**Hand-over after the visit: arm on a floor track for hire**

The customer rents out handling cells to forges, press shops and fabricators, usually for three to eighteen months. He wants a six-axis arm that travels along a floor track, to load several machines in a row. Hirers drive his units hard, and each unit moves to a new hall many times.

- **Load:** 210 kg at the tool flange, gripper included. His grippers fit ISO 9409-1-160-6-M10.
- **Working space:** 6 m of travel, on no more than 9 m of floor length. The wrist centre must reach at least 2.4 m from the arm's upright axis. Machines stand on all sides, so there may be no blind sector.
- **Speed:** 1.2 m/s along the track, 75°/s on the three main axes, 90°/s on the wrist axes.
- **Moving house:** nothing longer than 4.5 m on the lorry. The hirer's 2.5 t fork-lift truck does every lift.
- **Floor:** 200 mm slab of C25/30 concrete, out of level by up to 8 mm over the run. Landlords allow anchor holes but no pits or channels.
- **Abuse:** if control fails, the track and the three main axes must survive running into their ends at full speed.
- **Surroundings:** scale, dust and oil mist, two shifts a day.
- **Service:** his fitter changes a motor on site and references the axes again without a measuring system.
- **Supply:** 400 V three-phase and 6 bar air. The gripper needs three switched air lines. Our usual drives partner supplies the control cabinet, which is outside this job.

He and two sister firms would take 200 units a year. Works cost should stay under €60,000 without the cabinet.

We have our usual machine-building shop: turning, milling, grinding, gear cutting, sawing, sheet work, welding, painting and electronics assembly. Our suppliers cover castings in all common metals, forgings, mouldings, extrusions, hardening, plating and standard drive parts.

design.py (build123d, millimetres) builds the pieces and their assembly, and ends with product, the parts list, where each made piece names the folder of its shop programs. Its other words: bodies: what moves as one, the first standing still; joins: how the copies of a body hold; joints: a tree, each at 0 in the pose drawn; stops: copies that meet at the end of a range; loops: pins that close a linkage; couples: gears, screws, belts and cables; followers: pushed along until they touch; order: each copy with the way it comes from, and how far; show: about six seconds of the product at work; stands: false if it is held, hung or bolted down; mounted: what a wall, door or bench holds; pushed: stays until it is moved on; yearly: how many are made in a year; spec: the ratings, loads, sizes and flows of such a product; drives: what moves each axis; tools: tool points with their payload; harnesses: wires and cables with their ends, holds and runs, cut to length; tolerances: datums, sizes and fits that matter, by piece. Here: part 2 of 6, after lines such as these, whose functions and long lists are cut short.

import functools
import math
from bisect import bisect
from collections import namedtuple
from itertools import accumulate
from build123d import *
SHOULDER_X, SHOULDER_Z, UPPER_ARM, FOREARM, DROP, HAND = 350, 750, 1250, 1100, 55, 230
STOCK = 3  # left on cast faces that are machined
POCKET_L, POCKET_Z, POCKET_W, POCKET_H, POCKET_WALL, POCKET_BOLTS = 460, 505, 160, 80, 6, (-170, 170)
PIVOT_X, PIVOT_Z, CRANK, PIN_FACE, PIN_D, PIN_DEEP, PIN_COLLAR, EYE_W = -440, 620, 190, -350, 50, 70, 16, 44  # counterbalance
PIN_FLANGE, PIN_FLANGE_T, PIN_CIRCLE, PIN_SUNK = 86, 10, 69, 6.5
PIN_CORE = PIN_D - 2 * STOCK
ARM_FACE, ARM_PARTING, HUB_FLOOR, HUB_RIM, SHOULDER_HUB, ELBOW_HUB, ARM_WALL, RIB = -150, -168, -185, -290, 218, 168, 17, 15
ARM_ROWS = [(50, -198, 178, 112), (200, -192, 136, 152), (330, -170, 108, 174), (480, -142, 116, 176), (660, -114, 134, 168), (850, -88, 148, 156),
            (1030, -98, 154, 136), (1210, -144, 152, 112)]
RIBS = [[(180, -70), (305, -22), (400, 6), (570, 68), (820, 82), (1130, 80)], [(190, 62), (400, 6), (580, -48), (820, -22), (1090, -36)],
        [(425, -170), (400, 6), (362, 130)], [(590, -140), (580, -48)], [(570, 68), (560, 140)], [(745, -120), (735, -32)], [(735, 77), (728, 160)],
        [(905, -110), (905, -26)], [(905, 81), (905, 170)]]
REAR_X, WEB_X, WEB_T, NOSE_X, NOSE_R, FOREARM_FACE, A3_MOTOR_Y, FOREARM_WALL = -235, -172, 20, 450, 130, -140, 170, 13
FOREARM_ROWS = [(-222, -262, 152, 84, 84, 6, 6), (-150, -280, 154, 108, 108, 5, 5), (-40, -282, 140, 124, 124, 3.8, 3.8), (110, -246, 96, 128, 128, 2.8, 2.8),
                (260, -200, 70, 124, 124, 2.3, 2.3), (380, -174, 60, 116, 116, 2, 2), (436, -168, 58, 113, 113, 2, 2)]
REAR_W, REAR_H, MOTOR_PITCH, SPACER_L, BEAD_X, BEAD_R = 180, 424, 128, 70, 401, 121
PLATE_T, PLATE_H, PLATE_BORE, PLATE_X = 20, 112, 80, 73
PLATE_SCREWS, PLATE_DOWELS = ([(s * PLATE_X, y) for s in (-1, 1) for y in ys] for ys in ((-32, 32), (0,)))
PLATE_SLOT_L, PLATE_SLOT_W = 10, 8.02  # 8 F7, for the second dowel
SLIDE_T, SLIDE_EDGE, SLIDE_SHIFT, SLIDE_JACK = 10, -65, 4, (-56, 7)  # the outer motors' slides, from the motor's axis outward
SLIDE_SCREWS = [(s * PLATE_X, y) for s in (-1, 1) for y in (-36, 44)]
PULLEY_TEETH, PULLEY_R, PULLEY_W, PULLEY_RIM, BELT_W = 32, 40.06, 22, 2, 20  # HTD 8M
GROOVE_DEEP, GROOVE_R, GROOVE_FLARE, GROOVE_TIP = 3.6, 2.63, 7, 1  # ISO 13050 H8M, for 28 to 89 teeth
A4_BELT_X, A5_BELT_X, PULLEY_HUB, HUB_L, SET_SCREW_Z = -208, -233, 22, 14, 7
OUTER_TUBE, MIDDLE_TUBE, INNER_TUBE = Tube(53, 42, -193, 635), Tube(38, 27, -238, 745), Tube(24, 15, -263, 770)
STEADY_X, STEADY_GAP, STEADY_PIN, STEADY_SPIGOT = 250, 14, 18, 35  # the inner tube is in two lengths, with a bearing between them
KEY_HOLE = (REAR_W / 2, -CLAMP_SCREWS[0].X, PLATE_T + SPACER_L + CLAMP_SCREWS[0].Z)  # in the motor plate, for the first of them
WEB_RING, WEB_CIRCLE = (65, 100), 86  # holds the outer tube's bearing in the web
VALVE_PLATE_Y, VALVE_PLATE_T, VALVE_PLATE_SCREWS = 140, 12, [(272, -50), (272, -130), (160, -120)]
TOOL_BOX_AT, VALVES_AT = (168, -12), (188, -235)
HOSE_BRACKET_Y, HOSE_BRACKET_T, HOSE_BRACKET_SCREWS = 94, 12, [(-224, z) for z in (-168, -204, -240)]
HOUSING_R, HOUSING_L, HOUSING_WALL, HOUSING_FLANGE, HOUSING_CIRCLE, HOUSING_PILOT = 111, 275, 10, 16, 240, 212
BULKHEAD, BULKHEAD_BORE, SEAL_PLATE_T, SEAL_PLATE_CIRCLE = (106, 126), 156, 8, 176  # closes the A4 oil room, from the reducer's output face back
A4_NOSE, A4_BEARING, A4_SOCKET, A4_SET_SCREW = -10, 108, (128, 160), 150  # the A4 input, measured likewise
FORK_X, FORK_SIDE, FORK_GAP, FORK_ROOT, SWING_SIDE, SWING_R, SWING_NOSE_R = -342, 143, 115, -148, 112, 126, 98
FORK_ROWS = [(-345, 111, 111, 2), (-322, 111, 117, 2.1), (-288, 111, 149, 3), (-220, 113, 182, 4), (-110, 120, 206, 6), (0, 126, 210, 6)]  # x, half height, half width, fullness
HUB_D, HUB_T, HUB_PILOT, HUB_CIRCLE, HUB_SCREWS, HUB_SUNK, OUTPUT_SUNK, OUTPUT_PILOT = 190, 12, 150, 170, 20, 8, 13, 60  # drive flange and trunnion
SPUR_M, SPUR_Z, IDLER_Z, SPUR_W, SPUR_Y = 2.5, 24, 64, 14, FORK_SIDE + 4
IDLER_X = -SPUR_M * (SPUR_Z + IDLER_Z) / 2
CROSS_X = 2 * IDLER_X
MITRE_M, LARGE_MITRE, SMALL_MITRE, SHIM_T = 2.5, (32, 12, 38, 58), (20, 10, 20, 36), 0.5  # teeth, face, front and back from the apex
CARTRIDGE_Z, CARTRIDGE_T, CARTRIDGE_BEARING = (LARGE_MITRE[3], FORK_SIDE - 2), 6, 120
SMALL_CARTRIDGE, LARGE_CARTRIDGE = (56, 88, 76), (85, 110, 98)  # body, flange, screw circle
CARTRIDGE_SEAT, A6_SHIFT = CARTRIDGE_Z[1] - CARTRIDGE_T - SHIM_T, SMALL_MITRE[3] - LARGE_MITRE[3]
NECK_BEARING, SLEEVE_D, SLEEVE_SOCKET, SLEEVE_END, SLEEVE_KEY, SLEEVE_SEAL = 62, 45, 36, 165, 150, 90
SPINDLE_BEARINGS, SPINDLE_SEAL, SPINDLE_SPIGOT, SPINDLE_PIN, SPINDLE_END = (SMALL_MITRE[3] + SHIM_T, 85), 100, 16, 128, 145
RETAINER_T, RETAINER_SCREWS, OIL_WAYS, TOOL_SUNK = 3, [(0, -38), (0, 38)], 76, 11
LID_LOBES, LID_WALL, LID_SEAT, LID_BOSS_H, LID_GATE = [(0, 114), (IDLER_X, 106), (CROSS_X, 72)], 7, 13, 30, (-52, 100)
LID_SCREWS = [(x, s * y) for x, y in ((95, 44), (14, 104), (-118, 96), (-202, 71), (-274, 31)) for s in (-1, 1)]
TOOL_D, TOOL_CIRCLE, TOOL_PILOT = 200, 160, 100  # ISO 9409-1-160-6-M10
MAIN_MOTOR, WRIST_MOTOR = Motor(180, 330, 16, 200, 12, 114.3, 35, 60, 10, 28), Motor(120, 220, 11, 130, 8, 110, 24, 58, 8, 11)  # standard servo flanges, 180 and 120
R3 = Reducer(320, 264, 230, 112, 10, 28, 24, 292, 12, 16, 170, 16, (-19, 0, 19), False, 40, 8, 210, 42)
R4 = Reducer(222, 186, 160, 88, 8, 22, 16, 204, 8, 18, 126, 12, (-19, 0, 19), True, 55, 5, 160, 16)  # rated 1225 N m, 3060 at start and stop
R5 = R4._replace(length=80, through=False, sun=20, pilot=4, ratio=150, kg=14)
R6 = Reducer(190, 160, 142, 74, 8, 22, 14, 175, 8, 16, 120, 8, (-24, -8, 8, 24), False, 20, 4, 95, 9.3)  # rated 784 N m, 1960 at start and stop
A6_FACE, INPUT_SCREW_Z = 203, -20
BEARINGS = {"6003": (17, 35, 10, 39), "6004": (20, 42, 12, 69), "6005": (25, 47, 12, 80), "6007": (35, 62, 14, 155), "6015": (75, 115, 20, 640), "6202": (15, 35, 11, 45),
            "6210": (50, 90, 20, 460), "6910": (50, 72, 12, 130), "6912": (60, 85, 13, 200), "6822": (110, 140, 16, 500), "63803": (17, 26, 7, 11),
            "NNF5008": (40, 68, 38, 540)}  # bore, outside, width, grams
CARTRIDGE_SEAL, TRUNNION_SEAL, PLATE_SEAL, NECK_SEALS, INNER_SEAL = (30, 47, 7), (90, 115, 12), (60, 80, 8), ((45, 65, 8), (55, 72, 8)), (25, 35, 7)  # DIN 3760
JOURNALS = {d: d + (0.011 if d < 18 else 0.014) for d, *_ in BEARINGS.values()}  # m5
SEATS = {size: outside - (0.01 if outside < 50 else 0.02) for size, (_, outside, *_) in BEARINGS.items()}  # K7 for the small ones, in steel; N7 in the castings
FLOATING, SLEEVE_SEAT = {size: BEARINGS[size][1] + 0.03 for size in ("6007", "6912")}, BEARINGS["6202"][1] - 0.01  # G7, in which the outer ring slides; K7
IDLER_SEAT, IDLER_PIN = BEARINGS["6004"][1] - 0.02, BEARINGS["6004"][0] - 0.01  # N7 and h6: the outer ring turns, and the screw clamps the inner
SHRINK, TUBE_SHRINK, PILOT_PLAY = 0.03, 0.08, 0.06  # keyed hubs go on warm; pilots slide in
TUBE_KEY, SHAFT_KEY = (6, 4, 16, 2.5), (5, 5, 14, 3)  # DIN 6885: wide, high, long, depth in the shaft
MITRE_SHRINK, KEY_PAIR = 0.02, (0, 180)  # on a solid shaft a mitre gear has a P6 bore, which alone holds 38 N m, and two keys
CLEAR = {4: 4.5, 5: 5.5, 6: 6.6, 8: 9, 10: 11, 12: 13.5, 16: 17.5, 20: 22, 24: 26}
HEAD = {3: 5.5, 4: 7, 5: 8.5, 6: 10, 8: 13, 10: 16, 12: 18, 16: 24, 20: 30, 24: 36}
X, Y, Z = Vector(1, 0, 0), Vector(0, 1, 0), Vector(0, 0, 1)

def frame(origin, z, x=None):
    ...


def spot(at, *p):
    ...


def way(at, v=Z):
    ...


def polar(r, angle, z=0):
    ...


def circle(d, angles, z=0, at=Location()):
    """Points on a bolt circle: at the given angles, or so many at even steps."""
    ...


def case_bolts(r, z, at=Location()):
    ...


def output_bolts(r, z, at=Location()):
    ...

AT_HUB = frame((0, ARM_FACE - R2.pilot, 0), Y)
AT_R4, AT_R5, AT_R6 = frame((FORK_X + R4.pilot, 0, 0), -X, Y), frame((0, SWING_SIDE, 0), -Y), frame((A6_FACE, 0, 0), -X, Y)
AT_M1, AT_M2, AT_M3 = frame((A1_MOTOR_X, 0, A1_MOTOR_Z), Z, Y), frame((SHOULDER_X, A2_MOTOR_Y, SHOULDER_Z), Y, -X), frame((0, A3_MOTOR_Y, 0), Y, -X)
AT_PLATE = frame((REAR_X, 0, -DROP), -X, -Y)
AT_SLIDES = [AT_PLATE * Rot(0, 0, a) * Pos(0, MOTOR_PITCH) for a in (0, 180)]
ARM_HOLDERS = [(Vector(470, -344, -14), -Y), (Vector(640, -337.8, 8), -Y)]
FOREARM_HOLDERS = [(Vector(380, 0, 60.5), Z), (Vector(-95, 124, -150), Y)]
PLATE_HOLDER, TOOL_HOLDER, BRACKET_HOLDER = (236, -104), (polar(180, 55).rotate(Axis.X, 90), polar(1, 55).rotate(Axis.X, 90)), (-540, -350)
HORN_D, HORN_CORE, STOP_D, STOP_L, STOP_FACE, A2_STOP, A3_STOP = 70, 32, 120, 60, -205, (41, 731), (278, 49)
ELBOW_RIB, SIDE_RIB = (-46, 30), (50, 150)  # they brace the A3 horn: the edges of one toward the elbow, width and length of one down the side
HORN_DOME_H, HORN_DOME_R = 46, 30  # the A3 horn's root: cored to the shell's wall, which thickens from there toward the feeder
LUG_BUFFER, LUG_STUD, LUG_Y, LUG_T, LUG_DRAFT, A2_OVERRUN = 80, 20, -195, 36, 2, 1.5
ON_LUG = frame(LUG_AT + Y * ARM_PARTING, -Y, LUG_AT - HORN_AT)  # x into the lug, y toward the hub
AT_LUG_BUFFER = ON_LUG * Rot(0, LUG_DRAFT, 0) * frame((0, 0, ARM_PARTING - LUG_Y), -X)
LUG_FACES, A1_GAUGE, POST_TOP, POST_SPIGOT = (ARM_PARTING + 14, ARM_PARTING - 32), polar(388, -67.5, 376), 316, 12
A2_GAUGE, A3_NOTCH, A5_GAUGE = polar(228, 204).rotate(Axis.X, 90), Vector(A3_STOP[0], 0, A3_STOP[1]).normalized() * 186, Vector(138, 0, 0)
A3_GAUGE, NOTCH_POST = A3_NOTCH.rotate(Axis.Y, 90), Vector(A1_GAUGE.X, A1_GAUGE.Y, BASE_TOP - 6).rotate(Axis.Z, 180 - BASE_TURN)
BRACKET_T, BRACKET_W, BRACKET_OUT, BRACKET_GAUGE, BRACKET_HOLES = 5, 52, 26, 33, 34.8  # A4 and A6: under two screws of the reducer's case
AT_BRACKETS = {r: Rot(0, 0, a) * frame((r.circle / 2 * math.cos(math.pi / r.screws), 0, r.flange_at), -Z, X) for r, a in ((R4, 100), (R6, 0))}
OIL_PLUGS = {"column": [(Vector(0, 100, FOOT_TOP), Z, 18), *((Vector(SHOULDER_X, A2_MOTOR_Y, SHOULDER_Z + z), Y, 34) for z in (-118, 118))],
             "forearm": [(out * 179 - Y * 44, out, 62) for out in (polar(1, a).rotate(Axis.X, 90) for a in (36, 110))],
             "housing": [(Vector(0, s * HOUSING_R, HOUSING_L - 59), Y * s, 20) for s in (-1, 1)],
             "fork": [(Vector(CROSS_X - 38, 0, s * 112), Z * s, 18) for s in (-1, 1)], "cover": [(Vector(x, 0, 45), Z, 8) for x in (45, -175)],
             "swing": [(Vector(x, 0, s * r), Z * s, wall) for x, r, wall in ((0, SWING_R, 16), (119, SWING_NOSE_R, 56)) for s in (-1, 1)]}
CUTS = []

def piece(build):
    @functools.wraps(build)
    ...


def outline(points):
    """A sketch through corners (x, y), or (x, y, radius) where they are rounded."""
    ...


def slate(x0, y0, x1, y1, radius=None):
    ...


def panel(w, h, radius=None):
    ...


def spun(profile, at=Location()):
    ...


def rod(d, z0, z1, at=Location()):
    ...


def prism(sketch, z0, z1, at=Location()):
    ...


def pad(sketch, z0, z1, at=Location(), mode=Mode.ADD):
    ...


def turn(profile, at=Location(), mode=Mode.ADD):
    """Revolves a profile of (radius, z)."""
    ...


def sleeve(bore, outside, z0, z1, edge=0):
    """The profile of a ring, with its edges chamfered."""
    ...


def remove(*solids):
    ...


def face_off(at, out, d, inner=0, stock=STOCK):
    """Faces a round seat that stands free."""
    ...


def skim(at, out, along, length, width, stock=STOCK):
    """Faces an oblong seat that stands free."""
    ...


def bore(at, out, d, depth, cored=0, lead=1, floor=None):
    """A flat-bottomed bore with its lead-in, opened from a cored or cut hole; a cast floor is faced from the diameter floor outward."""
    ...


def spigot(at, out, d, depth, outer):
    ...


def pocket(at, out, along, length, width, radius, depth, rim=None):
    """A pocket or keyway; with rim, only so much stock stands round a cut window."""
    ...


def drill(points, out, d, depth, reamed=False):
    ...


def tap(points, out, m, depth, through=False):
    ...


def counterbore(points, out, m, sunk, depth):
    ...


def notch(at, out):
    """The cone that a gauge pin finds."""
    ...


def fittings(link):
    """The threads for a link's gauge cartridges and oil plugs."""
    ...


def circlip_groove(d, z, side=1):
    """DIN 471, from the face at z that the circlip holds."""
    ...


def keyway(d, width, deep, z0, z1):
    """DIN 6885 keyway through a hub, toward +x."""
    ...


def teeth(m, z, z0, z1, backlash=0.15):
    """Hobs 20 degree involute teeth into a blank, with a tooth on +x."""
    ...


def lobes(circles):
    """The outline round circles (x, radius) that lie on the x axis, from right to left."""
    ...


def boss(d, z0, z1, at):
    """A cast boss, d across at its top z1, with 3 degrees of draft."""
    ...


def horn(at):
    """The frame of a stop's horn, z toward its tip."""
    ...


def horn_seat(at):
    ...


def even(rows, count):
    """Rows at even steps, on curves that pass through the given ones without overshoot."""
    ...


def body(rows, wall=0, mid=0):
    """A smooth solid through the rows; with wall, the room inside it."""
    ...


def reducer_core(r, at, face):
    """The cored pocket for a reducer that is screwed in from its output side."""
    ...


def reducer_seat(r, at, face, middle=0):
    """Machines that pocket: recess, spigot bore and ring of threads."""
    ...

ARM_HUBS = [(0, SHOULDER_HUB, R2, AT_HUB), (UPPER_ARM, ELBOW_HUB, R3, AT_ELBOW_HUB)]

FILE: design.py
ARM_DRAINS, ON_CRANK = [(320, -85), (730, 28)], frame((0, 0, CRANK), -Y)


@functools.cache
def upper_arm_pockets():
    with BuildSketch() as cells:
        edge = list(even([(x, a + ARM_WALL + 3, b - ARM_WALL - 3, 0, 0) for x, a, b, _ in ARM_ROWS], 13))
        Polygon(*[(r[0], r[1]) for r in edge], *[(r[0], r[2]) for r in edge[::-1]], align=None)
        for x, radius, *_ in ARM_HUBS:
            with Locations((x, 0)):
                RegularPolygon(radius - 2, 20, rotation=4, mode=Mode.SUBTRACT)
        for a, b in (pair for rib in RIBS for pair in zip(rib, rib[1:])):
            with Locations(frame((Vector(a) + Vector(b)) / 2, Z, Vector(b) - Vector(a))):
                Rectangle(math.dist(a, b) + 4, RIB, mode=Mode.SUBTRACT)
    pockets = []
    for cell in cells.faces():
        mouth = Face(cell.outer_wire().offset_2d(-8, Kind.INTERSECTION).offset_2d(8))
        pockets.append(frame((0, ARM_FACE + 4, 0), -Y) * Solid.extrude_taper(mouth if mouth.normal_at().Z > 0 else -mouth, (0, 0, 200), 1))
    floor = body([(x, a + ARM_WALL - 2, b - ARM_WALL + 2, 150, deep - ARM_WALL, 6, 4.5) for x, a, b, deep in ARM_ROWS], mid=ARM_PARTING - 4)
    return [cell & floor for cell in pockets]


def drafted(shape, faces, draft):
    """Raises a sketch on the upper arm's parting to both sides."""
    for rise in (y - ARM_PARTING for y in faces):
        extrude(shape if (shape.normal_at().Y > 0) == (rise > 0) else -shape, abs(rise), taper=draft)


@functools.cache
def upper_arm_skin():
    top = ARM_FACE + STOCK
    with BuildPart() as p:
        add(body([(x, a, b, 110, deep, 3, 4.5) for x, a, b, deep in ARM_ROWS], mid=ARM_PARTING))
        split(bisect_by=Plane.XZ.offset(-top + 4))
        edge = -LUG_BUFFER / 2 - 3
        drafted(ON_LUG * outline([(0, edge), (LUG_T, edge, 10), (LUG_T, 130), (0, 130)]), (LUG_FACES[0], LUG_Y + edge), LUG_DRAFT)
        drafted(ON_LUG * outline([(3, edge + 2), (LUG_T - 6, edge + 2), (118, 205), (-85, 205), (-85, 95), (-60, 60, 10), (3, 58, 14)]), LUG_FACES, 3)
        for x, radius, r, _ in ARM_HUBS:
            on, web = frame((x, 0, 0), Y), r.out_circle / 2 - 26
            turn([(0, top), (r.output / 2 + 18, top), (r.output / 2 + 22, top - 5), (radius - 1, top - 5, 8), (radius, ARM_PARTING), (radius - 7, HUB_RIM, 9), (0, HUB_RIM)], on)
            turn([(0, ARM_PARTING + 7), (web - 4, ARM_PARTING + 7, 4), (web, top), (0, top)], on, Mode.SUBTRACT)
            turn([(0, ARM_PARTING - 9), (web - 4, ARM_PARTING - 9, 4), (web, HUB_FLOOR - STOCK), (r.output / 2 - 12, HUB_FLOOR - STOCK), (r.output / 2 + 4, HUB_FLOOR + 14), (radius - 28, HUB_FLOOR + 14, 12), (radius - 22, -400), (0, -400)], on, Mode.SUBTRACT)
        add(boss(PIN_FLANGE, -HUB_FLOOR - 20, STOCK - PIN_FACE, ON_CRANK))
        drafted(frame((UPPER_ARM, ARM_PARTING, 0), Y, A3_GAUGE) * lobes([(A3_GAUGE.length, 13), (ELBOW_HUB - 2, 18)]), LUG_FACES, 3)
    return p.part


@piece
def make_upper_arm():
    skin, pockets = upper_arm_skin(), upper_arm_pockets()
    with BuildPart() as p:
        add(skin)
        remove(*pockets, rod(PIN_CORE, 100, 400, ON_CRANK))
        for x, _, r, at in ARM_HUBS:
            face_off((x, ARM_FACE, 0), Y, r.output + 44, r.out_circle - 60)
            bore((x, ARM_FACE, 0), Y, r.output, r.pilot, r.out_circle - 64)
            face_off((x, HUB_FLOOR, 0), -Y, r.out_circle + HEAD[r.out_screw] + 2, r.out_circle - 60)
            drill(output_bolts(r, 0, at), Y, CLEAR[r.out_screw], ARM_FACE - r.pilot - HUB_FLOOR)
            drill([(x, ARM_PARTING + 7, 0)], Y, 8, 16)
        face_off((0, PIN_FACE, CRANK), -Y, PIN_FLANGE + 6)
        bore((0, PIN_FACE, CRANK), -Y, PIN_D, PIN_DEEP + 1, PIN_CORE)
        tap(circle(PIN_CIRCLE, 4, -PIN_FACE, ON_CRANK), -Y, 6, 14)
        for at, out in ARM_HOLDERS:
            tap([at + out * 2], out, 12, 24)
        tap([AT_LUG_BUFFER.position], way(AT_LUG_BUFFER), 12, LUG_STUD + 3)
        fittings("upper arm")
        drill([(x, -350, z) for x, z in ARM_DRAINS], -Y, 8, 45)
    return p.part


# ---- Forearm
ON_SHAFTS, ON_A3 = frame((0, 0, -DROP), X, Y), frame((0, 0, 0), Y)
FOREARM_VENTS, WEB_VENTS = [(-130, -220), (70, -205), (365, -70)], [(y, z) for y in (-15, 15) for z in (-70, 70)]  # the fixture's screws pass through them
VENT_PLUGS, VENT_FLAT_R = (105, 104, 115), 6.5  # how far out the plugs sit that close the first three; the second, on a slope, starts on a cast flat


@functools.cache
def forearm_skin():
    with BuildPart() as p:
        add(body(FOREARM_ROWS))
        turn([(0, NOSE_X - 34), (NOSE_R - 21, NOSE_X - 34), (NOSE_R, NOSE_X - 28), (NOSE_R, NOSE_X + STOCK), (0, NOSE_X + STOCK)], ON_SHAFTS)
        turn([(0, BEAD_X - 9), (BEAD_R - 12, BEAD_X - 9), (BEAD_R, BEAD_X - 4, 3), (BEAD_R, BEAD_X + 4, 3), (BEAD_R - 12, BEAD_X + 9), (0, BEAD_X + 9)], ON_SHAFTS)
        pad(panel(REAR_W - 4, REAR_H, 30), -24, STOCK, AT_PLATE)
        turn([(0, FOREARM_FACE - STOCK), (176, FOREARM_FACE - STOCK, 4), (180, 0), (178, 24, 24), (104, 76), (0, 76)], ON_A3)
        extrude(ON_A3 * Pos(0, 0, 6) * panel(196, 196, 30), A3_MOTOR_Y + STOCK - 6, dir=Y, taper=2)
        add([boss(28, 70, VALVE_PLATE_Y + STOCK, frame((x, 0, z), Y)) for x, z in VALVE_PLATE_SCREWS])
        add([boss(30, -24, 0, frame(*FOREARM_HOLDERS[1])), *(boss(18, 80, HOSE_BRACKET_Y + STOCK, frame((x, 0, z), Y)) for x, z in HOSE_BRACKET_SCREWS)])
        (x, z), flat = FOREARM_VENTS[1], [(0, 0), (VENT_FLAT_R, 0), (VENT_FLAT_R + 2, FOREARM_WALL), (0, FOREARM_WALL)]
        remove(*(spun(flat, frame(Vector(x, 0, z) + out * VENT_PLUGS[1], out)) for out in (Y, -Y)))
        turn([(0, -HORN_DOME_H), (42, -40, HORN_DOME_R), (48, 0), (HORN_D / 2 + STOCK, -STOP_FACE), (0, -STOP_FACE)], horn(A3_STOP))
        wide, long = SIDE_RIB
        for rib in (frame((0, 0, 0), -Y, A3_NOTCH) * slate(150, ELBOW_RIB[0], math.hypot(*A3_STOP), ELBOW_RIB[1]), horn(A3_STOP) * slate(-wide / 2, -long, wide / 2, 0, 20)):
            extrude(rib, -FOREARM_FACE - 2, dir=-Y, taper=2)
    return p.part


@functools.cache
def forearm_room():
    with BuildPart() as p:
        add(body([(-212, *FOREARM_ROWS[0][1:]), *FOREARM_ROWS[1:-1], (NOSE_X - 32, *FOREARM_ROWS[-1][1:])], FOREARM_WALL))
        pad(panel(104, 2 * MOTOR_PITCH + 104, 44), -50, 20, AT_PLATE)
        turn([(0, -74), (167, -74), (166, 17, 16), (98, 64), (0, 64)], ON_A3)
        remove(prism(panel(400, 600), WEB_X, WEB_X + WEB_T, ON_SHAFTS))
        remove(rod(WEB_RING[1] - 2, WEB_X - STOCK, WEB_X, ON_SHAFTS), *(rod(26, -45, 0, frame(at, out)) for at, out, _ in OIL_PLUGS["forearm"]))
        remove(spun([(0, -200), (170, -200), (170, -74), (146, -70), (146, -30, 8), (0, -30)], ON_A3))
        remove(*(rod(28, 104, 200, frame((x, 0, z), Y)) for x, z in VALVE_PLATE_SCREWS))
        turn([(0, 60), (83, 60), (83, 145, 12), (54, 145), (54, A3_MOTOR_Y + 20), (0, A3_MOTOR_Y + 20)], ON_A3)
        add([rod(62, WEB_X - 10, WEB_X + WEB_T + 3, ON_SHAFTS), rod(180, NOSE_X - 60, NOSE_X + 20, ON_SHAFTS)])
        turn([(0, FOREARM_WALL - HORN_DOME_H), (30, -28, HORN_DOME_R - FOREARM_WALL), (32, 0), (30, 40), (HORN_CORE / 2, 110), (HORN_CORE / 2, 10 - STOP_FACE), (0, 10 - STOP_FACE)], horn(A3_STOP))
    return p.part


@piece
def make_forearm():
    skin, room, face = forearm_skin(), forearm_room(), FOREARM_FACE - ARM_FACE + R3.pilot
    floor = spot(AT_HUB, 0, 0, R3.length + STOCK)
    with BuildPart() as p:
        add(skin)
        remove(room)
        remove(reducer_core(R3, AT_HUB, face))
        face_off((0, FOREARM_FACE, 0), -Y, 360, R3.flange - 10)
        reducer_seat(R3, AT_HUB, face)
        horn_seat(A3_STOP)
        notch(A3_NOTCH + Y * (FOREARM_FACE + 2), -Y)
        bore(floor, -Y, 55, 8)
        bore(floor + Y * 8, -Y, 44, 7, lead=0)
        skim(AT_M3.position, Y, X, 196, 196)
        bore(AT_M3.position, Y, MAIN_MOTOR.spigot, 8, 106)
        tap(circle(MAIN_MOTOR.circle, 4, 0, AT_M3), Y, MAIN_MOTOR.screw, 22)
        for x, z in VALVE_PLATE_SCREWS:
            face_off((x, VALVE_PLATE_Y, z), Y, 34)
        tap([(x, VALVE_PLATE_Y, z) for x, z in VALVE_PLATE_SCREWS], Y, 8, 18)
        for x, z in HOSE_BRACKET_SCREWS:
            face_off((x, HOSE_BRACKET_Y, z), Y, 24)
        tap([(x, HOSE_BRACKET_Y, z) for x, z in HOSE_BRACKET_SCREWS], Y, 6, 15)
        skim(AT_PLATE.position, -X, Z, REAR_H + 4, REAR_W)
        face_off((WEB_X, 0, -DROP), -X, WEB_RING[1], 56)
        bore((WEB_X, 0, -DROP), -X, SEATS["6910"], BEARINGS["6910"][2], 60)
        tap(circle(WEB_CIRCLE, 4, WEB_X, ON_SHAFTS), -X, 5, 9)
        tap([spot(AT_PLATE, x, y, 0) for x, y in PLATE_SCREWS] + [spot(at, x, y, 0) for at in AT_SLIDES for x, y in SLIDE_SCREWS], -X, 8, 17)
        drill([spot(AT_PLATE, x, y, 0) for x, y in PLATE_DOWELS], -X, 8, 16, reamed=True)
        face_off((NOSE_X, 0, -DROP), X, 2 * NOSE_R + 4, 170)
        bore((NOSE_X, 0, -DROP), X, HOUSING_PILOT, 6, 178)
        tap(circle(HOUSING_CIRCLE, 12, NOSE_X, ON_SHAFTS), X, 10, 22)
        for at, out in (*FOREARM_HOLDERS, TOOL_HOLDER):
            tap([at + out * 2], out, 12, 32)
        fittings("forearm")
        drill([spot(ON_SHAFTS, *at, WEB_X) for at in WEB_VENTS], -X, 8, WEB_T)
        for out in (Y, -Y):
            drill([Vector(x, 0, z) + out * 120 for x, z in FOREARM_VENTS], out, 8, 75)
    return p.part


# ---- Wrist castings
ON_A4, ON_A5 = frame((0, 0, 0), X, Y), frame((0, 0, 0), -Y)
CROSS_SHAFTS, ON_A6_INPUT = [(Pos(CROSS_X, 0) * ON_A3, LARGE_CARTRIDGE), (Pos(CROSS_X, 0) * ON_A5, SMALL_CARTRIDGE)], ON_A4 * Pos(0, 0, A6_SHIFT)
NECK_END = CROSS_X - AT_R4.position.X
# Two holes are reamed right through fork and swing housing in a box jig. Fitted screws in them locate and clamp the casting for both ends of A5
FORK_TOOLING, SWING_TOOLING, TOOLING_BOSS = [(-190, z) for z in (-97, 97)], [(102, z) for z in (-87, 87)], 54


@functools.cache
def fork_skin():
    _, radius, wide, full = FORK_ROWS[-1]
    rows = [*FORK_ROWS, *((polar(radius, a).X, polar(radius, a).Y, wide, full) for a in (75, 60, 45, 30, 20, 10))]
    with BuildPart() as p:
        add(body([(x, -h, h, w, w, n, n) for x, h, w, n in rows]))
        pad(panel(900, 400), -FORK_SIDE - STOCK, FORK_SIDE + STOCK, ON_A5, Mode.INTERSECT)
        ear = ON_A5 * lobes([(A5_GAUGE.X, 16), (radius - 14, 30)])
        extrude(ear if ear.normal_at().Y < 0 else -ear, FORK_SIDE + STOCK, taper=1.5)
    return p.part


@functools.cache
def fork_gap():
    """The room between the prongs, in which the hand swings 125 degrees each way."""
    with BuildPart() as p:
        pad(outline([(170, -150), (170, 150), (FORK_ROOT - 92, 150), (FORK_ROOT + 12, 0, 56), (FORK_ROOT - 92, -150)]), -FORK_GAP, FORK_GAP, ON_A5)
        fillet([e for e in p.edges() if abs(abs(e.center().Y) - FORK_GAP) < 0.1 and e.center().X < FORK_ROOT + 20], 24)
    return p.part


@functools.cache
def fork_room():
    with BuildPart() as p:
        add(body([(x, -h, h, w, w, n, n) for x, h, w, n in FORK_ROWS[1:5]], 15))
        pad(outline([(-292, -150), (FORK_ROOT - 108, -150), (FORK_ROOT - 4, 0, 44), (FORK_ROOT - 108, 150), (-292, 150)]), -121, 121, ON_A5, Mode.INTERSECT)
        remove(rod(116, FORK_X, CROSS_X - 48, ON_A4))
        for on, (d, _, screws) in CROSS_SHAFTS:
            remove(prism(lobes([(60, screws / 2 + 8), (0, screws / 2 + 8)]), 100, FORK_SIDE, on))
            add(rod(d - 2 * STOCK, 0, FORK_SIDE + 20, on))
        add(rod(80, FORK_X - 20, CROSS_X - 44, ON_A4))
    return p.part


def cartridge_seat(sizes, on, face, depth):
    """Recess, bore and threads for a cartridge; on lies at its gear's apex."""
    d, flange, screws = sizes
    bore(spot(on, 0, 0, face), way(on), flange + 1, face - CARTRIDGE_SEAT, d - 8, lead=0)
    bore(spot(on, 0, 0, CARTRIDGE_SEAT), way(on), d, depth, d - 8)
    tap(circle(screws, 4, CARTRIDGE_SEAT, on), way(on), 5, 11)

@piece
def make_fork():
    skin, gap, room = fork_skin(), fork_gap(), fork_room()
    with BuildPart() as p:
        add(skin)
        remove(gap, room)
        remove(rod(HUB_PILOT - 2 * STOCK, -150, 150, ON_A5))
        face_off((FORK_X, 0, 0), -X, 230, 70)
        bore((FORK_X, 0, 0), -X, R4.output, R4.pilot, 78)
        bore(AT_R4.position, -X, SEATS["6210"], NECK_END - NECK_BEARING + SHIM_T, 78)
        bore((CROSS_X - NECK_BEARING + SHIM_T, 0, 0), -X, 85, 15, 78, lead=0)
        tap(output_bolts(R4, 0, AT_R4), -X, R4.out_screw, 33)
        for out in (Y, -Y):
            side = frame(out * FORK_SIDE, out)
            skim(spot(side, -75, 0, 0), out, X, 460, 256)
            bore(side.position, out, HUB_D + 1, HUB_T, HUB_PILOT - 8)
            bore(spot(side, 0, 0, -HUB_T), out, HUB_PILOT, FORK_SIDE - HUB_T - FORK_GAP + 1, HUB_PILOT - 8)
            tap(circle(HUB_CIRCLE, HUB_SCREWS, -HUB_T, side), out, 8, FORK_SIDE - HUB_T - FORK_GAP, through=True)
            bore(spot(side, IDLER_X, 0, 0), out, 20, 6, lead=0.5)
            tap([spot(side, IDLER_X, 0, -6)], out, 12, FORK_SIDE - 6 - FORK_GAP, through=True)
            tap([spot(side, x, y, 0) for x, y in LID_SCREWS], out, 6, 14)
            tooling = [spot(side, x, y, STOCK) for x, y in FORK_TOOLING]
            drill(tooling, out, 8, 56, reamed=True)
            drill(tooling, out, 20, 5 + STOCK)
        for on, sizes in CROSS_SHAFTS:
            cartridge_seat(sizes, on, FORK_SIDE, CARTRIDGE_SEAT - 99)
        out = way(AT_R4 * AT_BRACKETS[R4], X)
        notch(spot(AT_R4, 0, 0, R4.flange_at - BRACKET_GAUGE) + out * FORK_ROWS[0][1], out)
        fittings("fork")
    return p.part


SWING_NOSE, SWING_BEARING = A6_FACE - R6.flange_at - R6.flange_t, SWING_SIDE - TRUNNION_SEAL[2] - 1 - BEARINGS["6015"][2]


@functools.cache
def swing_skin():
    with BuildPart() as p:
        turn([(0, -SWING_SIDE - STOCK), (SWING_R - 4, -SWING_SIDE - STOCK, 6), (SWING_R, 0, 400), (SWING_R - 4, SWING_SIDE + STOCK, 6), (0, SWING_SIDE + STOCK)], ON_A5)
        turn([(0, 20), (SWING_NOSE_R, 20), (SWING_NOSE_R, SWING_NOSE + STOCK), (0, SWING_NOSE + STOCK)], ON_A4)
        add([boss(16, 0, TOOLING_BOSS, frame((x, 0, z), out)) for x, z in SWING_TOOLING for out in (Y, -Y)])
    return p.part


@functools.cache
def swing_room():
    seat, nose = BEARINGS["6015"][1] / 2 - STOCK, R6.case / 2 - STOCK
    with BuildPart() as p:
        turn([(0, -50), (82, -50), (82, -20), (113, -18, 14), (110, 98, 14), (70, 98, 4), (68, 70), (51, 70), (51, SWING_BEARING + STOCK), (seat, SWING_BEARING + STOCK),
              (seat, SWING_SIDE + 20), (0, SWING_SIDE + 20)], ON_A5)
        turn([(0, 94), (46, 94), (48, 106, 5), (130, 106), (130, 140), (0, 140)], ON_A4, Mode.SUBTRACT)
        add(reducer_core(R5, AT_R5, 0))
        turn([(0, 0), (32, 0), (32, 93.5), (25, 93.5), (25, A6_FACE - R6.length), (nose - 2, A6_FACE - R6.length), (nose, SWING_NOSE + 20), (0, SWING_NOSE + 20)], ON_A4)
    return p.part


@piece
def make_swing_housing():
    skin, room = swing_skin(), swing_room()
    with BuildPart() as p:
        add(skin)
        remove(room)
        face_off((0, SWING_SIDE, 0), Y, 2 * SWING_R, R5.flange - 10)
        reducer_seat(R5, AT_R5, 0, 156)
        face_off((0, -SWING_SIDE, 0), -Y, 2 * SWING_R, 104)
        bore((0, -SWING_SIDE, 0), -Y, SEATS["6015"], SWING_SIDE - SWING_BEARING, 96)
        face_off((SWING_NOSE, 0, 0), X, 2 * SWING_NOSE_R + 4, R6.case - 12)
        reducer_seat(R6, AT_R6, R6.flange_at + R6.flange_t, 46)
        cartridge_seat(SMALL_CARTRIDGE, ON_A6_INPUT, A6_FACE - R6.length - STOCK - A6_SHIFT, 19.5)
        notch(A5_GAUGE - Y * SWING_NOSE_R, -Y)
        for out in (Y, -Y):
            drill([Vector(x, 0, z) + out * TOOLING_BOSS for x, z in SWING_TOOLING], out, 8, TOOLING_BOSS + STOCK, reamed=True)
        fittings("swing")
    return p.part


def dome(levels, wall=0):
    """A loft over the gear train's outline through levels of (height, how far it is drawn in)."""
    return Solid.make_loft([(Pos(0, 0, z) * lobes([(x + (drawn if x == CROSS_X else 0), r - wall - drawn * (0.4 if x == CROSS_X else 1)) for x, r in LID_LOBES])).outer_wire()
                            for z, drawn in levels])


@functools.cache
def fork_cover_skin():
    with BuildPart() as p:
        add(dome([(-STOCK, 0), (12, 1.5), (26, 6), (38, 18), (45, 42)]))
        add([boss(15.5, 0, LID_BOSS_H, Pos(*at)) for at in LID_SCREWS])
    return p.part


@functools.cache
def fork_cover_room():
    return dome([(-STOCK, 0), (11, 1.5), (23, 5), (33, 15), (38, 34)], LID_WALL) - [boss(14, -38, STOCK + 2, frame((*at, 0), -Z)) for at in (*LID_SCREWS, LID_GATE)]


@piece
def make_fork_cover():
    skin, room = fork_cover_skin(), fork_cover_room()
    with BuildPart() as p:
        add(skin)
        remove(room)
        skim((-89, 0, 0), -Z, X, 412, 236)
        counterbore([(x, y, 42) for x, y in LID_SCREWS], Z, 6, 42 - LID_SEAT, 42)
        fittings("cover")
    return p.part


HOUSING_RIB = [HOUSING_L + R4.flange_at + R4.flange_t - z for z in BULKHEAD]


@piece
def make_wrist_housing():
    inside, seat, pilot, (front, back) = HOUSING_R - HOUSING_WALL, R4.case / 2, (HOUSING_PILOT - PILOT_PLAY) / 2, HOUSING_RIB
    with BuildPart() as p:
        turn([(inside + 1, -5), (pilot - 1, -5), (pilot, -4), (pilot, 0), (NOSE_R - 1, 0), (NOSE_R, 1), (NOSE_R, HOUSING_FLANGE - 1),
              (NOSE_R - 1, HOUSING_FLANGE), (HOUSING_R, HOUSING_FLANGE), (HOUSING_R, HOUSING_L - 1), (HOUSING_R - 1, HOUSING_L), (seat + 1, HOUSING_L), (seat, HOUSING_L - 1),
              (seat, front), (BULKHEAD_BORE / 2, front), (BULKHEAD_BORE / 2, back + 1), (BULKHEAD_BORE / 2 + 1, back), (inside, back), (inside, -4)])
        drill(circle(HOUSING_CIRCLE, 12), -Z, CLEAR[10], HOUSING_FLANGE)
        tap(case_bolts(R4, HOUSING_L), Z, R4.screw, 22)
        tap(circle(SEAL_PLATE_CIRCLE, 8, back), -Z, 6, 14)
        fittings("housing")
    return p.part


# ---- Wrist drive
HUB_SPIGOT = HUB_PILOT - 2 * PILOT_PLAY


def hub_rim():
    """What drive flange and trunnion share; z = 0 is the fork's side."""
    return [(HUB_SPIGOT / 2, -HUB_T), (HUB_D / 2 - 1, -HUB_T), (HUB_D / 2, 1 - HUB_T), (HUB_D / 2, -1), (HUB_D / 2 - 1, 0)]


@piece
def make_drive_flange():
    face, pilot = SWING_SIDE - FORK_SIDE, (OUTPUT_PILOT - PILOT_PLAY) / 2
    end, seat, deep = face - R5.pilot, SEATS["6005"] / 2, 2 * BEARINGS["6005"][2]
    with BuildPart() as p:
        turn([(20, end), (pilot - 1, end), (pilot, end + 1), (pilot, face), (72, face), (72, face + 9), (HUB_SPIGOT / 2, face + 11), *hub_rim(),
              (seat + 1, 0), (seat, -1), (seat, -deep), (20, -deep)])
        counterbore(circle(HUB_CIRCLE, HUB_SCREWS), Z, 8, HUB_SUNK, HUB_T)
        counterbore(output_bolts(R5, 0), Z, R5.out_screw, OUTPUT_SUNK, -face)
        drill(circle(OIL_WAYS, (60, 180, 300)), Z, 8, -face)  # the A5 reducer shares its cover's oil
        tap([(x, y, 0) for x, y in RETAINER_SCREWS], Z, 5, 9)
    return p.part


@piece
def make_trunnion():
    journal, land, face, end = JOURNALS[75] / 2, TRUNNION_SEAL[0] / 2, FORK_GAP - FORK_SIDE, SWING_BEARING - FORK_SIDE
    shoulder, seat, (d, flange, screws) = end + BEARINGS["6015"][2], CARTRIDGE_SEAT - FORK_SIDE, SMALL_CARTRIDGE
    with BuildPart() as p:
        turn([(d / 2, end), (journal - 1, end), (journal, end + 1), (journal, shoulder), (land - 2, shoulder), (land, shoulder + 3), (land, face), (HUB_SPIGOT / 2 - 1, face),
              (HUB_SPIGOT / 2, face + 1), *hub_rim(), (flange / 2 + 0.5, 0), (flange / 2 + 0.5, seat), (d / 2 + 1, seat), (d / 2, seat - 1)])
        counterbore(circle(HUB_CIRCLE, HUB_SCREWS), Z, 8, HUB_SUNK, HUB_T)
        tap(circle(screws, 4, seat), Z, 5, 11)
    return p.part


@piece
def make_bearing_retainer():
    """Holds the A5 input's bearings in the drive flange."""
    with BuildPart() as p:
        pad(outline([(sx * x, sx * y, 6) for sx in (1, -1) for x, y in ((8, -46), (28, -12), (28, 12), (8, 46))]), 0, RETAINER_T)
        remove(rod(41, 0, RETAINER_T), *(rod(CLEAR[5], 0, RETAINER_T, Pos(*at)) for at in RETAINER_SCREWS))
    return p.part


def screwed_ring(inside, outside, screws, thickness):
    with BuildPart() as p:
        turn(sleeve(inside, outside, 0, thickness))
        remove(*(rod(CLEAR[5], 0, thickness, Pos(at)) for at in circle(screws, 4)))
    return p.part


@piece
def make_web_ring():
    return screwed_ring(*WEB_RING, WEB_CIRCLE, RETAINER_T)


@piece
def make_small_shim():
    return screwed_ring(SMALL_CARTRIDGE[0] + 1, *SMALL_CARTRIDGE[1:], SHIM_T)


@piece
def make_large_shim():
    return screwed_ring(LARGE_CARTRIDGE[0] + 1, *LARGE_CARTRIDGE[1:], SHIM_T)


def cartridge(d, flange, screws):
    """The outer rings of a 6004 and a 6005 bear on the two ends of its waist; the lip seal goes in last."""
    (z0, z1), r, inner, outer = CARTRIDGE_Z, (d - 0.03) / 2, SEATS["6004"] / 2, SEATS["6005"] / 2
    waist = z0 + BEARINGS["6004"][2]
    with BuildPart() as p:
        turn([(inner + 0.5, z0), (r - 1, z0), (r, z0 + 1), (r, z1 - CARTRIDGE_T), (flange / 2, z1 - CARTRIDGE_T), (flange / 2, z1), (outer + 1, z1), (outer, z1 - 1),
              (outer, CARTRIDGE_BEARING), (18.5, CARTRIDGE_BEARING), (18.5, waist), (inner, waist), (inner, z0 + 0.5)])
        drill(circle(screws, 4, z1), Z, CLEAR[5], CARTRIDGE_T)
    return p.part


@piece
def make_small_cartridge():
    return cartridge(*SMALL_CARTRIDGE)


@piece
def make_large_cartridge():
    return cartridge(*LARGE_CARTRIDGE)


@piece
def make_gear_sleeve():
    """Its collar leads the thrust of both mitre gears into the neck's bearing."""
    gear, journal, tail, seat, socket = (SLEEVE_D + 0.014) / 2, JOURNALS[50] / 2, SLEEVE_D / 2, SLEEVE_SEAT / 2, SLEEVE_SOCKET / 2
    (_, _, front, back), behind = LARGE_MITRE, NECK_BEARING + BEARINGS["6210"][2]
    start, waist, seal = front - 4, SPINDLE_BEARINGS[0] + BEARINGS["6202"][2], SPINDLE_SEAL + INNER_SEAL[2]
    with BuildPart() as p:
        turn([(seat + 0.5, start), (gear - 0.5, start), (gear, start + 0.5), (gear, back), (28.5, back), (28.5, NECK_BEARING), (journal, NECK_BEARING), (journal, behind + 5),
              (tail, behind + 7), (tail, SLEEVE_END - 3), (tail - 1, SLEEVE_END), (socket + 0.5, SLEEVE_END), (socket, SLEEVE_END - 0.5), (socket, seal + 2), (seat, seal),
              (seat, SPINDLE_BEARINGS[1]), (15, SPINDLE_BEARINGS[1]), (15, waist), (seat, waist), (seat, start + 0.5)])
        circlip_groove(SLEEVE_D, front, -1)
        circlip_groove(50, behind)
        key_seat(TUBE_KEY, SLEEVE_D, key_middle(LARGE_MITRE))
        pocket((tail, 0, SLEEVE_KEY + 6), X, Z, 30, TUBE_KEY[0], TUBE_KEY[0] / 2, tail - socket + 0.5)
    return p.part


@piece
def make_gear_spindle():
    gear, journal, land, spigot = JOURNALS[15] / 2, JOURNALS[17] / 2, INNER_SEAL[0] / 2, (SPINDLE_SPIGOT + 0.02) / 2
    start, waist, behind = SMALL_MITRE[2] + 0.5, SPINDLE_BEARINGS[0] + BEARINGS["6202"][2], SPINDLE_BEARINGS[1] + BEARINGS["6003"][2]
    shoulder = FOREARM + CROSS_X - INNER_TUBE.end
    with BuildPart() as p:
        turn([(0, start), (7, start), (gear, start + 0.5), (gear, waist), (8.4, waist), (8.4, SPINDLE_BEARINGS[1] - 1), (journal, SPINDLE_BEARINGS[1]), (journal, behind), (10, behind),
              (10, behind + 2), (land, behind + 2), (land, shoulder - 2), (land - 0.6, shoulder), (spigot, shoulder), (spigot, SPINDLE_END - 1), (7.5, SPINDLE_END), (0, SPINDLE_END)])
        key_seat(SHAFT_KEY, 15, key_middle(SMALL_MITRE))
        tap([(0, 0, start)], -Z, 5, 9)
        drill([(0, spigot, SPINDLE_PIN)], Y, 5, SPINDLE_SPIGOT + 1, reamed=True)
    return p.part


@piece
def make_seal_carrier():
    """The A4 reducer clamps it on the neck's bearing. Its two seals part the oil of the fork from that of A4."""
    start, r = NECK_BEARING + BEARINGS["6210"][2] + SHIM_T, (BEARINGS["6210"][1] - PILOT_PLAY) / 2
    (_, front, wide), (_, back, _) = NECK_SEALS
    with BuildPart() as p:
        turn([(39, start), (r - 1, start), (r, start + 1), (r, NECK_END), (back / 2 + 1, NECK_END), (back / 2, NECK_END - 1), (back / 2, NECK_END - wide), (30, NECK_END - wide),
              (30, SLEEVE_SEAL + wide), (front / 2, SLEEVE_SEAL + wide), (front / 2, SLEEVE_SEAL - 1), (front / 2 + 1, SLEEVE_SEAL - 2), (39, SLEEVE_SEAL - 2)])
    return p.part


@piece
def make_seal_plate():
    """Carries the bearing and the lip seal of the A4 input."""
    seat, seal, pilot, face = FLOATING["6912"] / 2, PLATE_SEAL[1] / 2, (BULKHEAD_BORE - PILOT_PLAY) / 2, BULKHEAD[1]
    floor, end, rim = A4_BEARING + BEARINGS["6912"][2] + 1, face + SEAL_PLATE_T, HOUSING_R - HOUSING_WALL - 3
    with BuildPart() as p:
        turn([(seat + 1, A4_BEARING - 1), (52, A4_BEARING - 1), (52, face - 5), (pilot - 1, face - 5), (pilot, face - 4), (pilot, face), (rim, face), (rim, end), (seal + 1, end), (seal, end - 1),
              (seal, end - PLATE_SEAL[2]), (37, end - PLATE_SEAL[2]), (37, floor), (seat, floor), (seat, A4_BEARING)])
        drill(circle(SEAL_PLATE_CIRCLE, 8, end), Z, CLEAR[6], SEAL_PLATE_T)
    return p.part


@piece
def make_gauge_bracket():
    t, out = BRACKET_T, BRACKET_OUT
    with BuildPart() as p:
        pad(outline([(-9, 0), (out + t, 0, 2 * t), (out + t, BRACKET_GAUGE + 9), (out, BRACKET_GAUGE + 9), (out, t, t), (-9, t)]), -BRACKET_W / 2, BRACKET_W / 2, ON_A5)
        remove(rod(R4.case, 0, t, Pos(-5.6 - R4.case / 2, 0)), *(rod(CLEAR[8], 0, t, Pos(0, s * BRACKET_HOLES / 2)) for s in (-1, 1)))
        tap([(out + t, 0, BRACKET_GAUGE)], X, 8, t, through=True)
    return p.part


@piece
def make_tool_flange():
    back, hub, pilot = A6_FACE - HAND, R6.output / 2, (OUTPUT_PILOT - PILOT_PLAY) / 2
    end = back - R6.pilot
    with BuildPart() as p:
        turn([(10, end), (pilot - 1, end), (pilot, end + 1), (pilot, back), (hub - 0.5, back), (hub, back + 0.5), (hub, -21), (TOOL_D / 2 - 1, -21), (TOOL_D / 2, -20),
              (TOOL_D / 2, -1.5), (TOOL_D / 2 - 1.5, 0), (TOOL_PILOT / 2 + 1, 0), (TOOL_PILOT / 2, -1), (TOOL_PILOT / 2, -8), (10.5, -8), (10, -8.5)])
        counterbore(output_bolts(R6, 0), Z, R6.out_screw, TOOL_SUNK, -back)
        tap(circle(TOOL_CIRCLE, 6), Z, 10, 21, through=True)
        drill([(TOOL_CIRCLE / 2, 0, 0)], Z, 10, 13, reamed=True)
        notch((TOOL_D / 2, 0, back - R6.flange_at + BRACKET_GAUGE), X)
    return p.part


def key_angles(key):
    return KEY_PAIR if key is SHAFT_KEY else KEY_PAIR[:1]


def key_seat(key, d, z):
    for a in key_angles(key):
        pocket(polar(d / 2, a, z), polar(1, a), Z, key[2], key[0], key[0] / 2, key[3] + (d - round(d)) / 2)


def key_middle(mitre):
    return (mitre[2] + mitre[3] + 1) / 2


def pinion_shaft(mitre):
    tip, end, start, land = SPUR_M * (SPUR_Z / 2 + 1), SPUR_Y + SPUR_W, mitre[2] + 0.5, CARTRIDGE_SEAL[0] / 2
    gear, inner, outer = (JOURNALS[d] / 2 for d in (15, 20, 25))
    waist, shoulder = CARTRIDGE_Z[0] + BEARINGS["6004"][2], CARTRIDGE_BEARING + BEARINGS["6005"][2]
    with BuildPart() as p:
        turn([(0, start), (7, start), (gear, start + 0.5), (gear, mitre[3] + 0.5), (9.5, mitre[3] + 0.5), (inner, mitre[3] + 1), (inner, waist), (12, waist), (12, CARTRIDGE_BEARING - 1),
              (outer, CARTRIDGE_BEARING), (outer, shoulder), (land - 0.6, shoulder), (land, shoulder + 2), (land, SPUR_Y), (tip, SPUR_Y), (tip, end), (0, end)])
        key_seat(SHAFT_KEY, 15, key_middle(mitre))
        tap([(0, 0, start)], -Z, 5, 9)
        teeth(SPUR_M, SPUR_Z, SPUR_Y, end)
    return p.part


@piece
def make_a5_pinion_shaft():
    return pinion_shaft(LARGE_MITRE)


@piece
def make_a6_pinion_shaft():
    return pinion_shaft(SMALL_MITRE)


@piece
def make_idler():
    seat, tip = IDLER_SEAT / 2, SPUR_M * (IDLER_Z / 2 + 1)
    with BuildPart() as p:
        turn([(18, 0), (tip, 0), (tip, SPUR_W), (seat + 0.5, SPUR_W), (seat, SPUR_W - 0.5), (seat, 2), (18, 2)])
        teeth(SPUR_M, IDLER_Z, 0, SPUR_W)
    return p.part


@piece
def make_input_gear():
    with BuildPart() as p:
        turn(sleeve(R5.sun - SHRINK, SPUR_M * (SPUR_Z + 2), 0, SPUR_W, 0.5))
        keyway(R5.sun, 6, 2.8, 0, SPUR_W)
        teeth(SPUR_M, SPUR_Z, 0, SPUR_W)
    return p.part


@piece
def make_idler_pin():
    with BuildPart() as p:
        turn([(6.5, -5), (9.5, -5), (10, -4.5), (10, 0), (13, 0), (13, 6), (IDLER_PIN / 2, 6), (IDLER_PIN / 2, 17.5), (9.5, 18), (6.5, 18)])
    return p.part


@piece
def make_bearing_spacer():
    with BuildPart() as p:
        turn(sleeve(20.2, 26, SMALL_MITRE[3], CARTRIDGE_Z[0]))
    return p.part


# The drive tubes are straightened to 0.2, turned at their ends only, and balanced. Each is located at one end, and its bearing at the other floats
TUBE_KEYS = {OUTER_TUBE: (OUTER_TUBE.start + 11, OUTER_TUBE.end - 16), MIDDLE_TUBE: (A5_BELT_X + 12, FOREARM + CROSS_X - SLEEVE_KEY), INNER_TUBE: (INNER_TUBE.start + 11,)}
TUBE_ENDS = {OUTER_TUBE: ((JOURNALS[50], WEB_X + BEARINGS["6910"][2]), (JOURNALS[50], OUTER_TUBE.end - A4_SOCKET[1] + A4_SOCKET[0])),  # diameter, shoulder
             MIDDLE_TUBE: ((JOURNALS[35], A4_BELT_X + BEARINGS["6007"][2]), (SLEEVE_SOCKET + TUBE_SHRINK, FOREARM + CROSS_X - SLEEVE_END))}


def drive_tube(tube):
    (rear, z0), (front, z1) = TUBE_ENDS[tube]
    turn([(tube.bore / 2, tube.start), (rear / 2 - 1, tube.start), (rear / 2, tube.start + 1), (rear / 2, z0), (tube.outside / 2, z0), (tube.outside / 2, z1), (front / 2, z1),
          (front / 2, tube.end - 1), (front / 2 - 1, tube.end), (tube.bore / 2, tube.end)])
    for d, z in zip((rear, front), TUBE_KEYS[tube]):
        key_seat(TUBE_KEY, d, z)


@piece
def make_outer_tube():
    with BuildPart() as p:
        drive_tube(OUTER_TUBE)
    return p.part


@piece
def make_middle_tube():
    with BuildPart() as p:
        drive_tube(MIDDLE_TUBE)
        circlip_groove(35, A5_BELT_X, -1)
    return p.part


def spigot_socket(z, out, pin):
    """A reamed end of the inner tube, and the hole for its cross pin."""
    drill([(0, 0, z)], out, SPINDLE_SPIGOT, STEADY_SPIGOT + 3, reamed=True)
    drill([(0, INNER_TUBE.outside / 2, pin)], Y, 5, INNER_TUBE.outside + 1, reamed=True)


STEADY_ENDS, STEADY_PINS = ([STEADY_X + s * (STEADY_GAP / 2 + x) for s in (-1, 1)] for x in (0, STEADY_PIN))


@piece
def make_inner_tube():
    d, inside, start, _ = INNER_TUBE
    with BuildPart() as p:
        turn(sleeve(inside, d, start, STEADY_ENDS[0]))
        key_seat(TUBE_KEY, d, *TUBE_KEYS[INNER_TUBE])
        spigot_socket(STEADY_ENDS[0], Z, STEADY_PINS[0])
    return p.part


@piece
def make_inner_front_tube():
    d, inside, _, end = INNER_TUBE
    with BuildPart() as p:
        turn(sleeve(inside, d, STEADY_ENDS[1], end))
        spigot_socket(STEADY_ENDS[1], -Z, STEADY_PINS[1])
        spigot_socket(end, Z, FOREARM + CROSS_X - SPINDLE_PIN)
    return p.part


@piece
def make_steady_journal():
    """Joins the two lengths. Its bearing runs in the middle tube and keeps them from whirling."""
    (rear, front), spigot, journal, shoulder = STEADY_ENDS, (SPINDLE_SPIGOT + 0.02) / 2, JOURNALS[17] / 2, STEADY_X - BEARINGS["63803"][2] / 2
    start, end = rear - STEADY_SPIGOT, front + STEADY_SPIGOT
    with BuildPart() as p:
        turn([(0, start), (7.5, start), (spigot, start + 1), (spigot, rear), (9.8, rear), (9.8, shoulder), (journal, shoulder), (journal, front), (spigot, front),
              (spigot, end - 1), (7.5, end), (0, end)])
        drill([(0, spigot, z) for z in STEADY_PINS], Y, 5, SPINDLE_SPIGOT + 1, reamed=True)
    return p.part


def groove_flank(offset=0):
    """Half of a groove on +x, or the path at an offset from it: the root, both ends of the flared flank, and the middle and end of the rounded tip."""
    centre, along, across = X * (PULLEY_R - GROOVE_DEEP + GROOVE_R), polar(1, GROOVE_FLARE), polar(1, 90 + GROOVE_FLARE)
    start = centre + across * (GROOVE_R + GROOVE_TIP)
    tip = start + along * (math.sqrt((PULLEY_R - GROOVE_TIP) ** 2 - start.dot(across) ** 2) - start.dot(along))
    return [*(centre + v * (GROOVE_R - offset) for v in (-X, across)), *(tip + v.normalized() * (GROOVE_TIP + offset) for v in (-across, tip.normalized() - across, tip))]


def groove_outline():
    left = groove_flank() + [Vector(PULLEY_R + 2, GROOVE_R + GROOVE_TIP)]
    right = [Vector(p.X, -p.Y) for p in left]
    flanks = [edge for side in (left, right) for edge in (Edge.make_line(*side[1:3]), Edge.make_three_point_arc(*side[2:5]), Edge.make_line(*side[4:]))]
    return Face(Wire([Edge.make_three_point_arc(left[1], left[0], right[1]), *flanks, Edge.make_line(left[-1], right[-1])]))


def pulley(d, key_w, key_deep, below, above):
    """Teeth from z = 0 up, on a rim. The profile runs from the bore through the corners below to the rim, and from the teeth through those above back to the bore."""
    low, high = below[0][1], above[-1][1]
    turn([(d / 2 + 0.5, low), *below, (PULLEY_R + 4, -PULLEY_RIM), (PULLEY_R + 4, 0), (PULLEY_R, 0), (PULLEY_R, PULLEY_W - 0.5), (PULLEY_R - 0.5, PULLEY_W),
          *above, (d / 2, high - 0.5), (d / 2, low + 0.5)])
    groove = groove_outline()
    remove(*(prism(groove, 0, PULLEY_W, Rot(0, 0, k * 360 / PULLEY_TEETH)) for k in range(PULLEY_TEETH)))
    CUTS.append(dict(kind="grooves", at=Z * PULLEY_W, out=Z, count=PULLEY_TEETH, flank=groove_flank, depth=PULLEY_W))
    keyway(d, key_w, key_deep, low, high)


@piece
def make_a4_tube_pulley():
    """Its hub bears on the web's bearing, and the middle tube's bearing floats in it, beyond the shrunk length."""
    d, low, seat, floor = 50 - SHRINK, A4_BELT_X + PULLEY_W - WEB_X, FLOATING["6007"] / 2, A4_BELT_X + PULLEY_W - OUTER_TUBE.start
    with BuildPart() as p:
        pulley(d, TUBE_KEY[0], 1.8, [(28, low), (31, low + 2), (31, -PULLEY_RIM)], [(seat + 0.5, PULLEY_W), (seat, PULLEY_W - 0.5), (seat, floor), (d / 2 + 0.5, floor)])
    return p.part


@piece
def make_a5_tube_pulley():
    d = 35 - SHRINK
    with BuildPart() as p:
        pulley(d, TUBE_KEY[0], 1.8, [(21, A5_BELT_X + PULLEY_W - A4_BELT_X), (21, -PULLEY_RIM)], [(d / 2 + 0.5, PULLEY_W)])
    return p.part


PULLEY_SCREW_Z = {"A4": SET_SCREW_Z - PULLEY_RIM - HUB_L, "A5": PULLEY_W + HUB_L - SET_SCREW_Z}


def motor_pulley(axis, low, high):
    d = WRIST_MOTOR.shaft
    with BuildPart() as p:
        pulley(d, WRIST_MOTOR.key, 3.3, [(PULLEY_HUB, low), (PULLEY_HUB, -PULLEY_RIM)], [*[(PULLEY_HUB, PULLEY_W), (PULLEY_HUB, high)] * (high > PULLEY_W), (d / 2 + 0.5, high)])
        tap([(-PULLEY_HUB, 0, PULLEY_SCREW_Z[axis])], -X, 6, PULLEY_HUB - d / 2 + 1, through=True)
    return p.part


@piece
def make_a4_motor_pulley():
    return motor_pulley("A4", -PULLEY_RIM - HUB_L, PULLEY_W)


@piece
def make_a5_motor_pulley():
    return motor_pulley("A5", -PULLEY_RIM - 2, PULLEY_W + HUB_L)


@piece
def make_motor_plate():
    """It centres the A6 motor on the shafts: one dowel of the forearm locates it in a round hole, and the other clocks it in a slot."""
    with BuildPart() as p:
        pad(panel(REAR_W, PLATE_H, 4), 0, PLATE_T)
        bore((0, 0, PLATE_T), Z, PLATE_BORE, PLATE_T + 0.5, PLATE_BORE - 4)
        tap(circle(WRIST_MOTOR.circle, 4, PLATE_T), Z, WRIST_MOTOR.screw, PLATE_T, through=True)
        drill([(x, y, PLATE_T) for x, y in PLATE_SCREWS], Z, CLEAR[8], PLATE_T)
        drill([(*PLATE_DOWELS[0], PLATE_T)], Z, 8, PLATE_T + 1, reamed=True)
        pocket((*PLATE_DOWELS[1], PLATE_T), Z, X, PLATE_SLOT_L, PLATE_SLOT_W, PLATE_SLOT_W / 2, PLATE_T + 0.5)
        drill([KEY_HOLE], X, 8, 60)
        for s in (-1, 1):
            tap([(x, s * PLATE_H / 2, SLIDE_JACK[1]) for x in (-PLATE_X, PLATE_X)], Y * s, 6, 13)
    return p.part


@piece
def make_motor_slide():
    """Two jack screws in the motor plate push it outward, to tighten the belt."""
    side = [(60, SLIDE_EDGE, 3), (60, SLIDE_JACK[0], 3), (REAR_W / 2, SLIDE_JACK[0], 3), (REAR_W / 2, REAR_H / 2 - MOTOR_PITCH, 24)]
    slot = lobes([(SLIDE_SHIFT, CLEAR[8] / 2), (-SLIDE_SHIFT, CLEAR[8] / 2)])
    with BuildPart() as p:
        pad(outline(side + [(-x, y, r) for x, y, r in side[::-1]]), 0, SLIDE_T)
        remove(*(prism(slot, 0, SLIDE_T, frame((x, y, 0), Z, Y)) for x, y in SLIDE_SCREWS))
        bore((0, 0, SLIDE_T), Z, WRIST_MOTOR.spigot, SLIDE_T + 0.5, WRIST_MOTOR.spigot - 4)
        tap(circle(WRIST_MOTOR.circle, 4, SLIDE_T), Z, WRIST_MOTOR.screw, SLIDE_T, through=True)
    return p.part


@piece
def make_motor_spacer():
    side = WRIST_MOTOR.side
    with BuildPart() as p:
        pad(panel(side, side), -4, SPACER_L)
        skim((0, 0, SPACER_L), Z, X, side, side + 4, 1)
        spigot((0, 0, -4), -Z, PLATE_BORE - PILOT_PLAY, 4, 1.45 * side)
        bore((0, 0, SPACER_L), Z, WRIST_MOTOR.spigot, 5)
        bore((0, 0, SPACER_L - 5), Z, 64, SPACER_L - 0.5, lead=0)
        drill(circle(WRIST_MOTOR.circle, 4, SPACER_L), Z, CLEAR[8], SPACER_L)
    return p.part


# ---- Fittings of the arm
@piece
def make_valve_plate():
    with BuildPart() as p:
        pad(outline([(118, 50, 8), (300, 50, 8), (300, -160, 20), (258, -296, 8), (118, -296, 8)]), 0, VALVE_PLATE_T)
        drill([(x, z, 0) for x, z in VALVE_PLATE_SCREWS], -Z, CLEAR[8], VALVE_PLATE_T)
        tap([(*PLATE_HOLDER, 0)], -Z, 12, VALVE_PLATE_T, through=True)
        tap([(TOOL_BOX_AT[0], TOOL_BOX_AT[1] + z, 0) for z in (-44, 44)] + [(VALVES_AT[0] + x, VALVES_AT[1], 0) for x in (-58, 58)], -Z, 6, VALVE_PLATE_T, through=True)
    return p.part

@piece
def make_hose_bracket():
    with BuildPart() as p:
        pad(outline([(-212, -150, 8), (-268, -150, 8), (-285, -280, 30), (-490, -330, 20), (-540, -312, 10), (-590, -246, 4), (-604, -254, 4), (-562, -340, 10),
                     (-632, -534, 10), (-608, -614, 14), (-432, -416, 40), (-240, -356, 6), (-222, -412, 6), (-204, -406, 6), (-216, -348, 6),
                     (-120, -318, 8), (-120, -290, 8), (-212, -290, 10)]), 0, HOSE_BRACKET_T)
        pad(outline([(-528, -438, 6), (-552, -436, 6), (-594, -522, 6), (-584, -530, 4)]), 0, HOSE_BRACKET_T, mode=Mode.SUBTRACT)
        drill([(x, z, 0) for x, z in HOSE_BRACKET_SCREWS], -Z, CLEAR[6], HOSE_BRACKET_T)
        tap([(*BRACKET_HOLDER, 0)], -Z, 12, HOSE_BRACKET_T, through=True)
    return p.part


def box_tube(w, h, wall, radius):
    return Face(panel(w, h, radius).outer_wire(), [panel(w - 2 * wall, h - 2 * wall, radius - wall).outer_wire()])


@piece
def make_fork_lift_pocket():
    with BuildPart() as p:
        pad(box_tube(POCKET_W, POCKET_H, POCKET_WALL, 12), -POCKET_L / 2, POCKET_L / 2, ON_A4)
        drill([(x, -POCKET_W / 2, 0) for x in POCKET_BOLTS], -Y, CLEAR[16], POCKET_WALL)
    return p.part
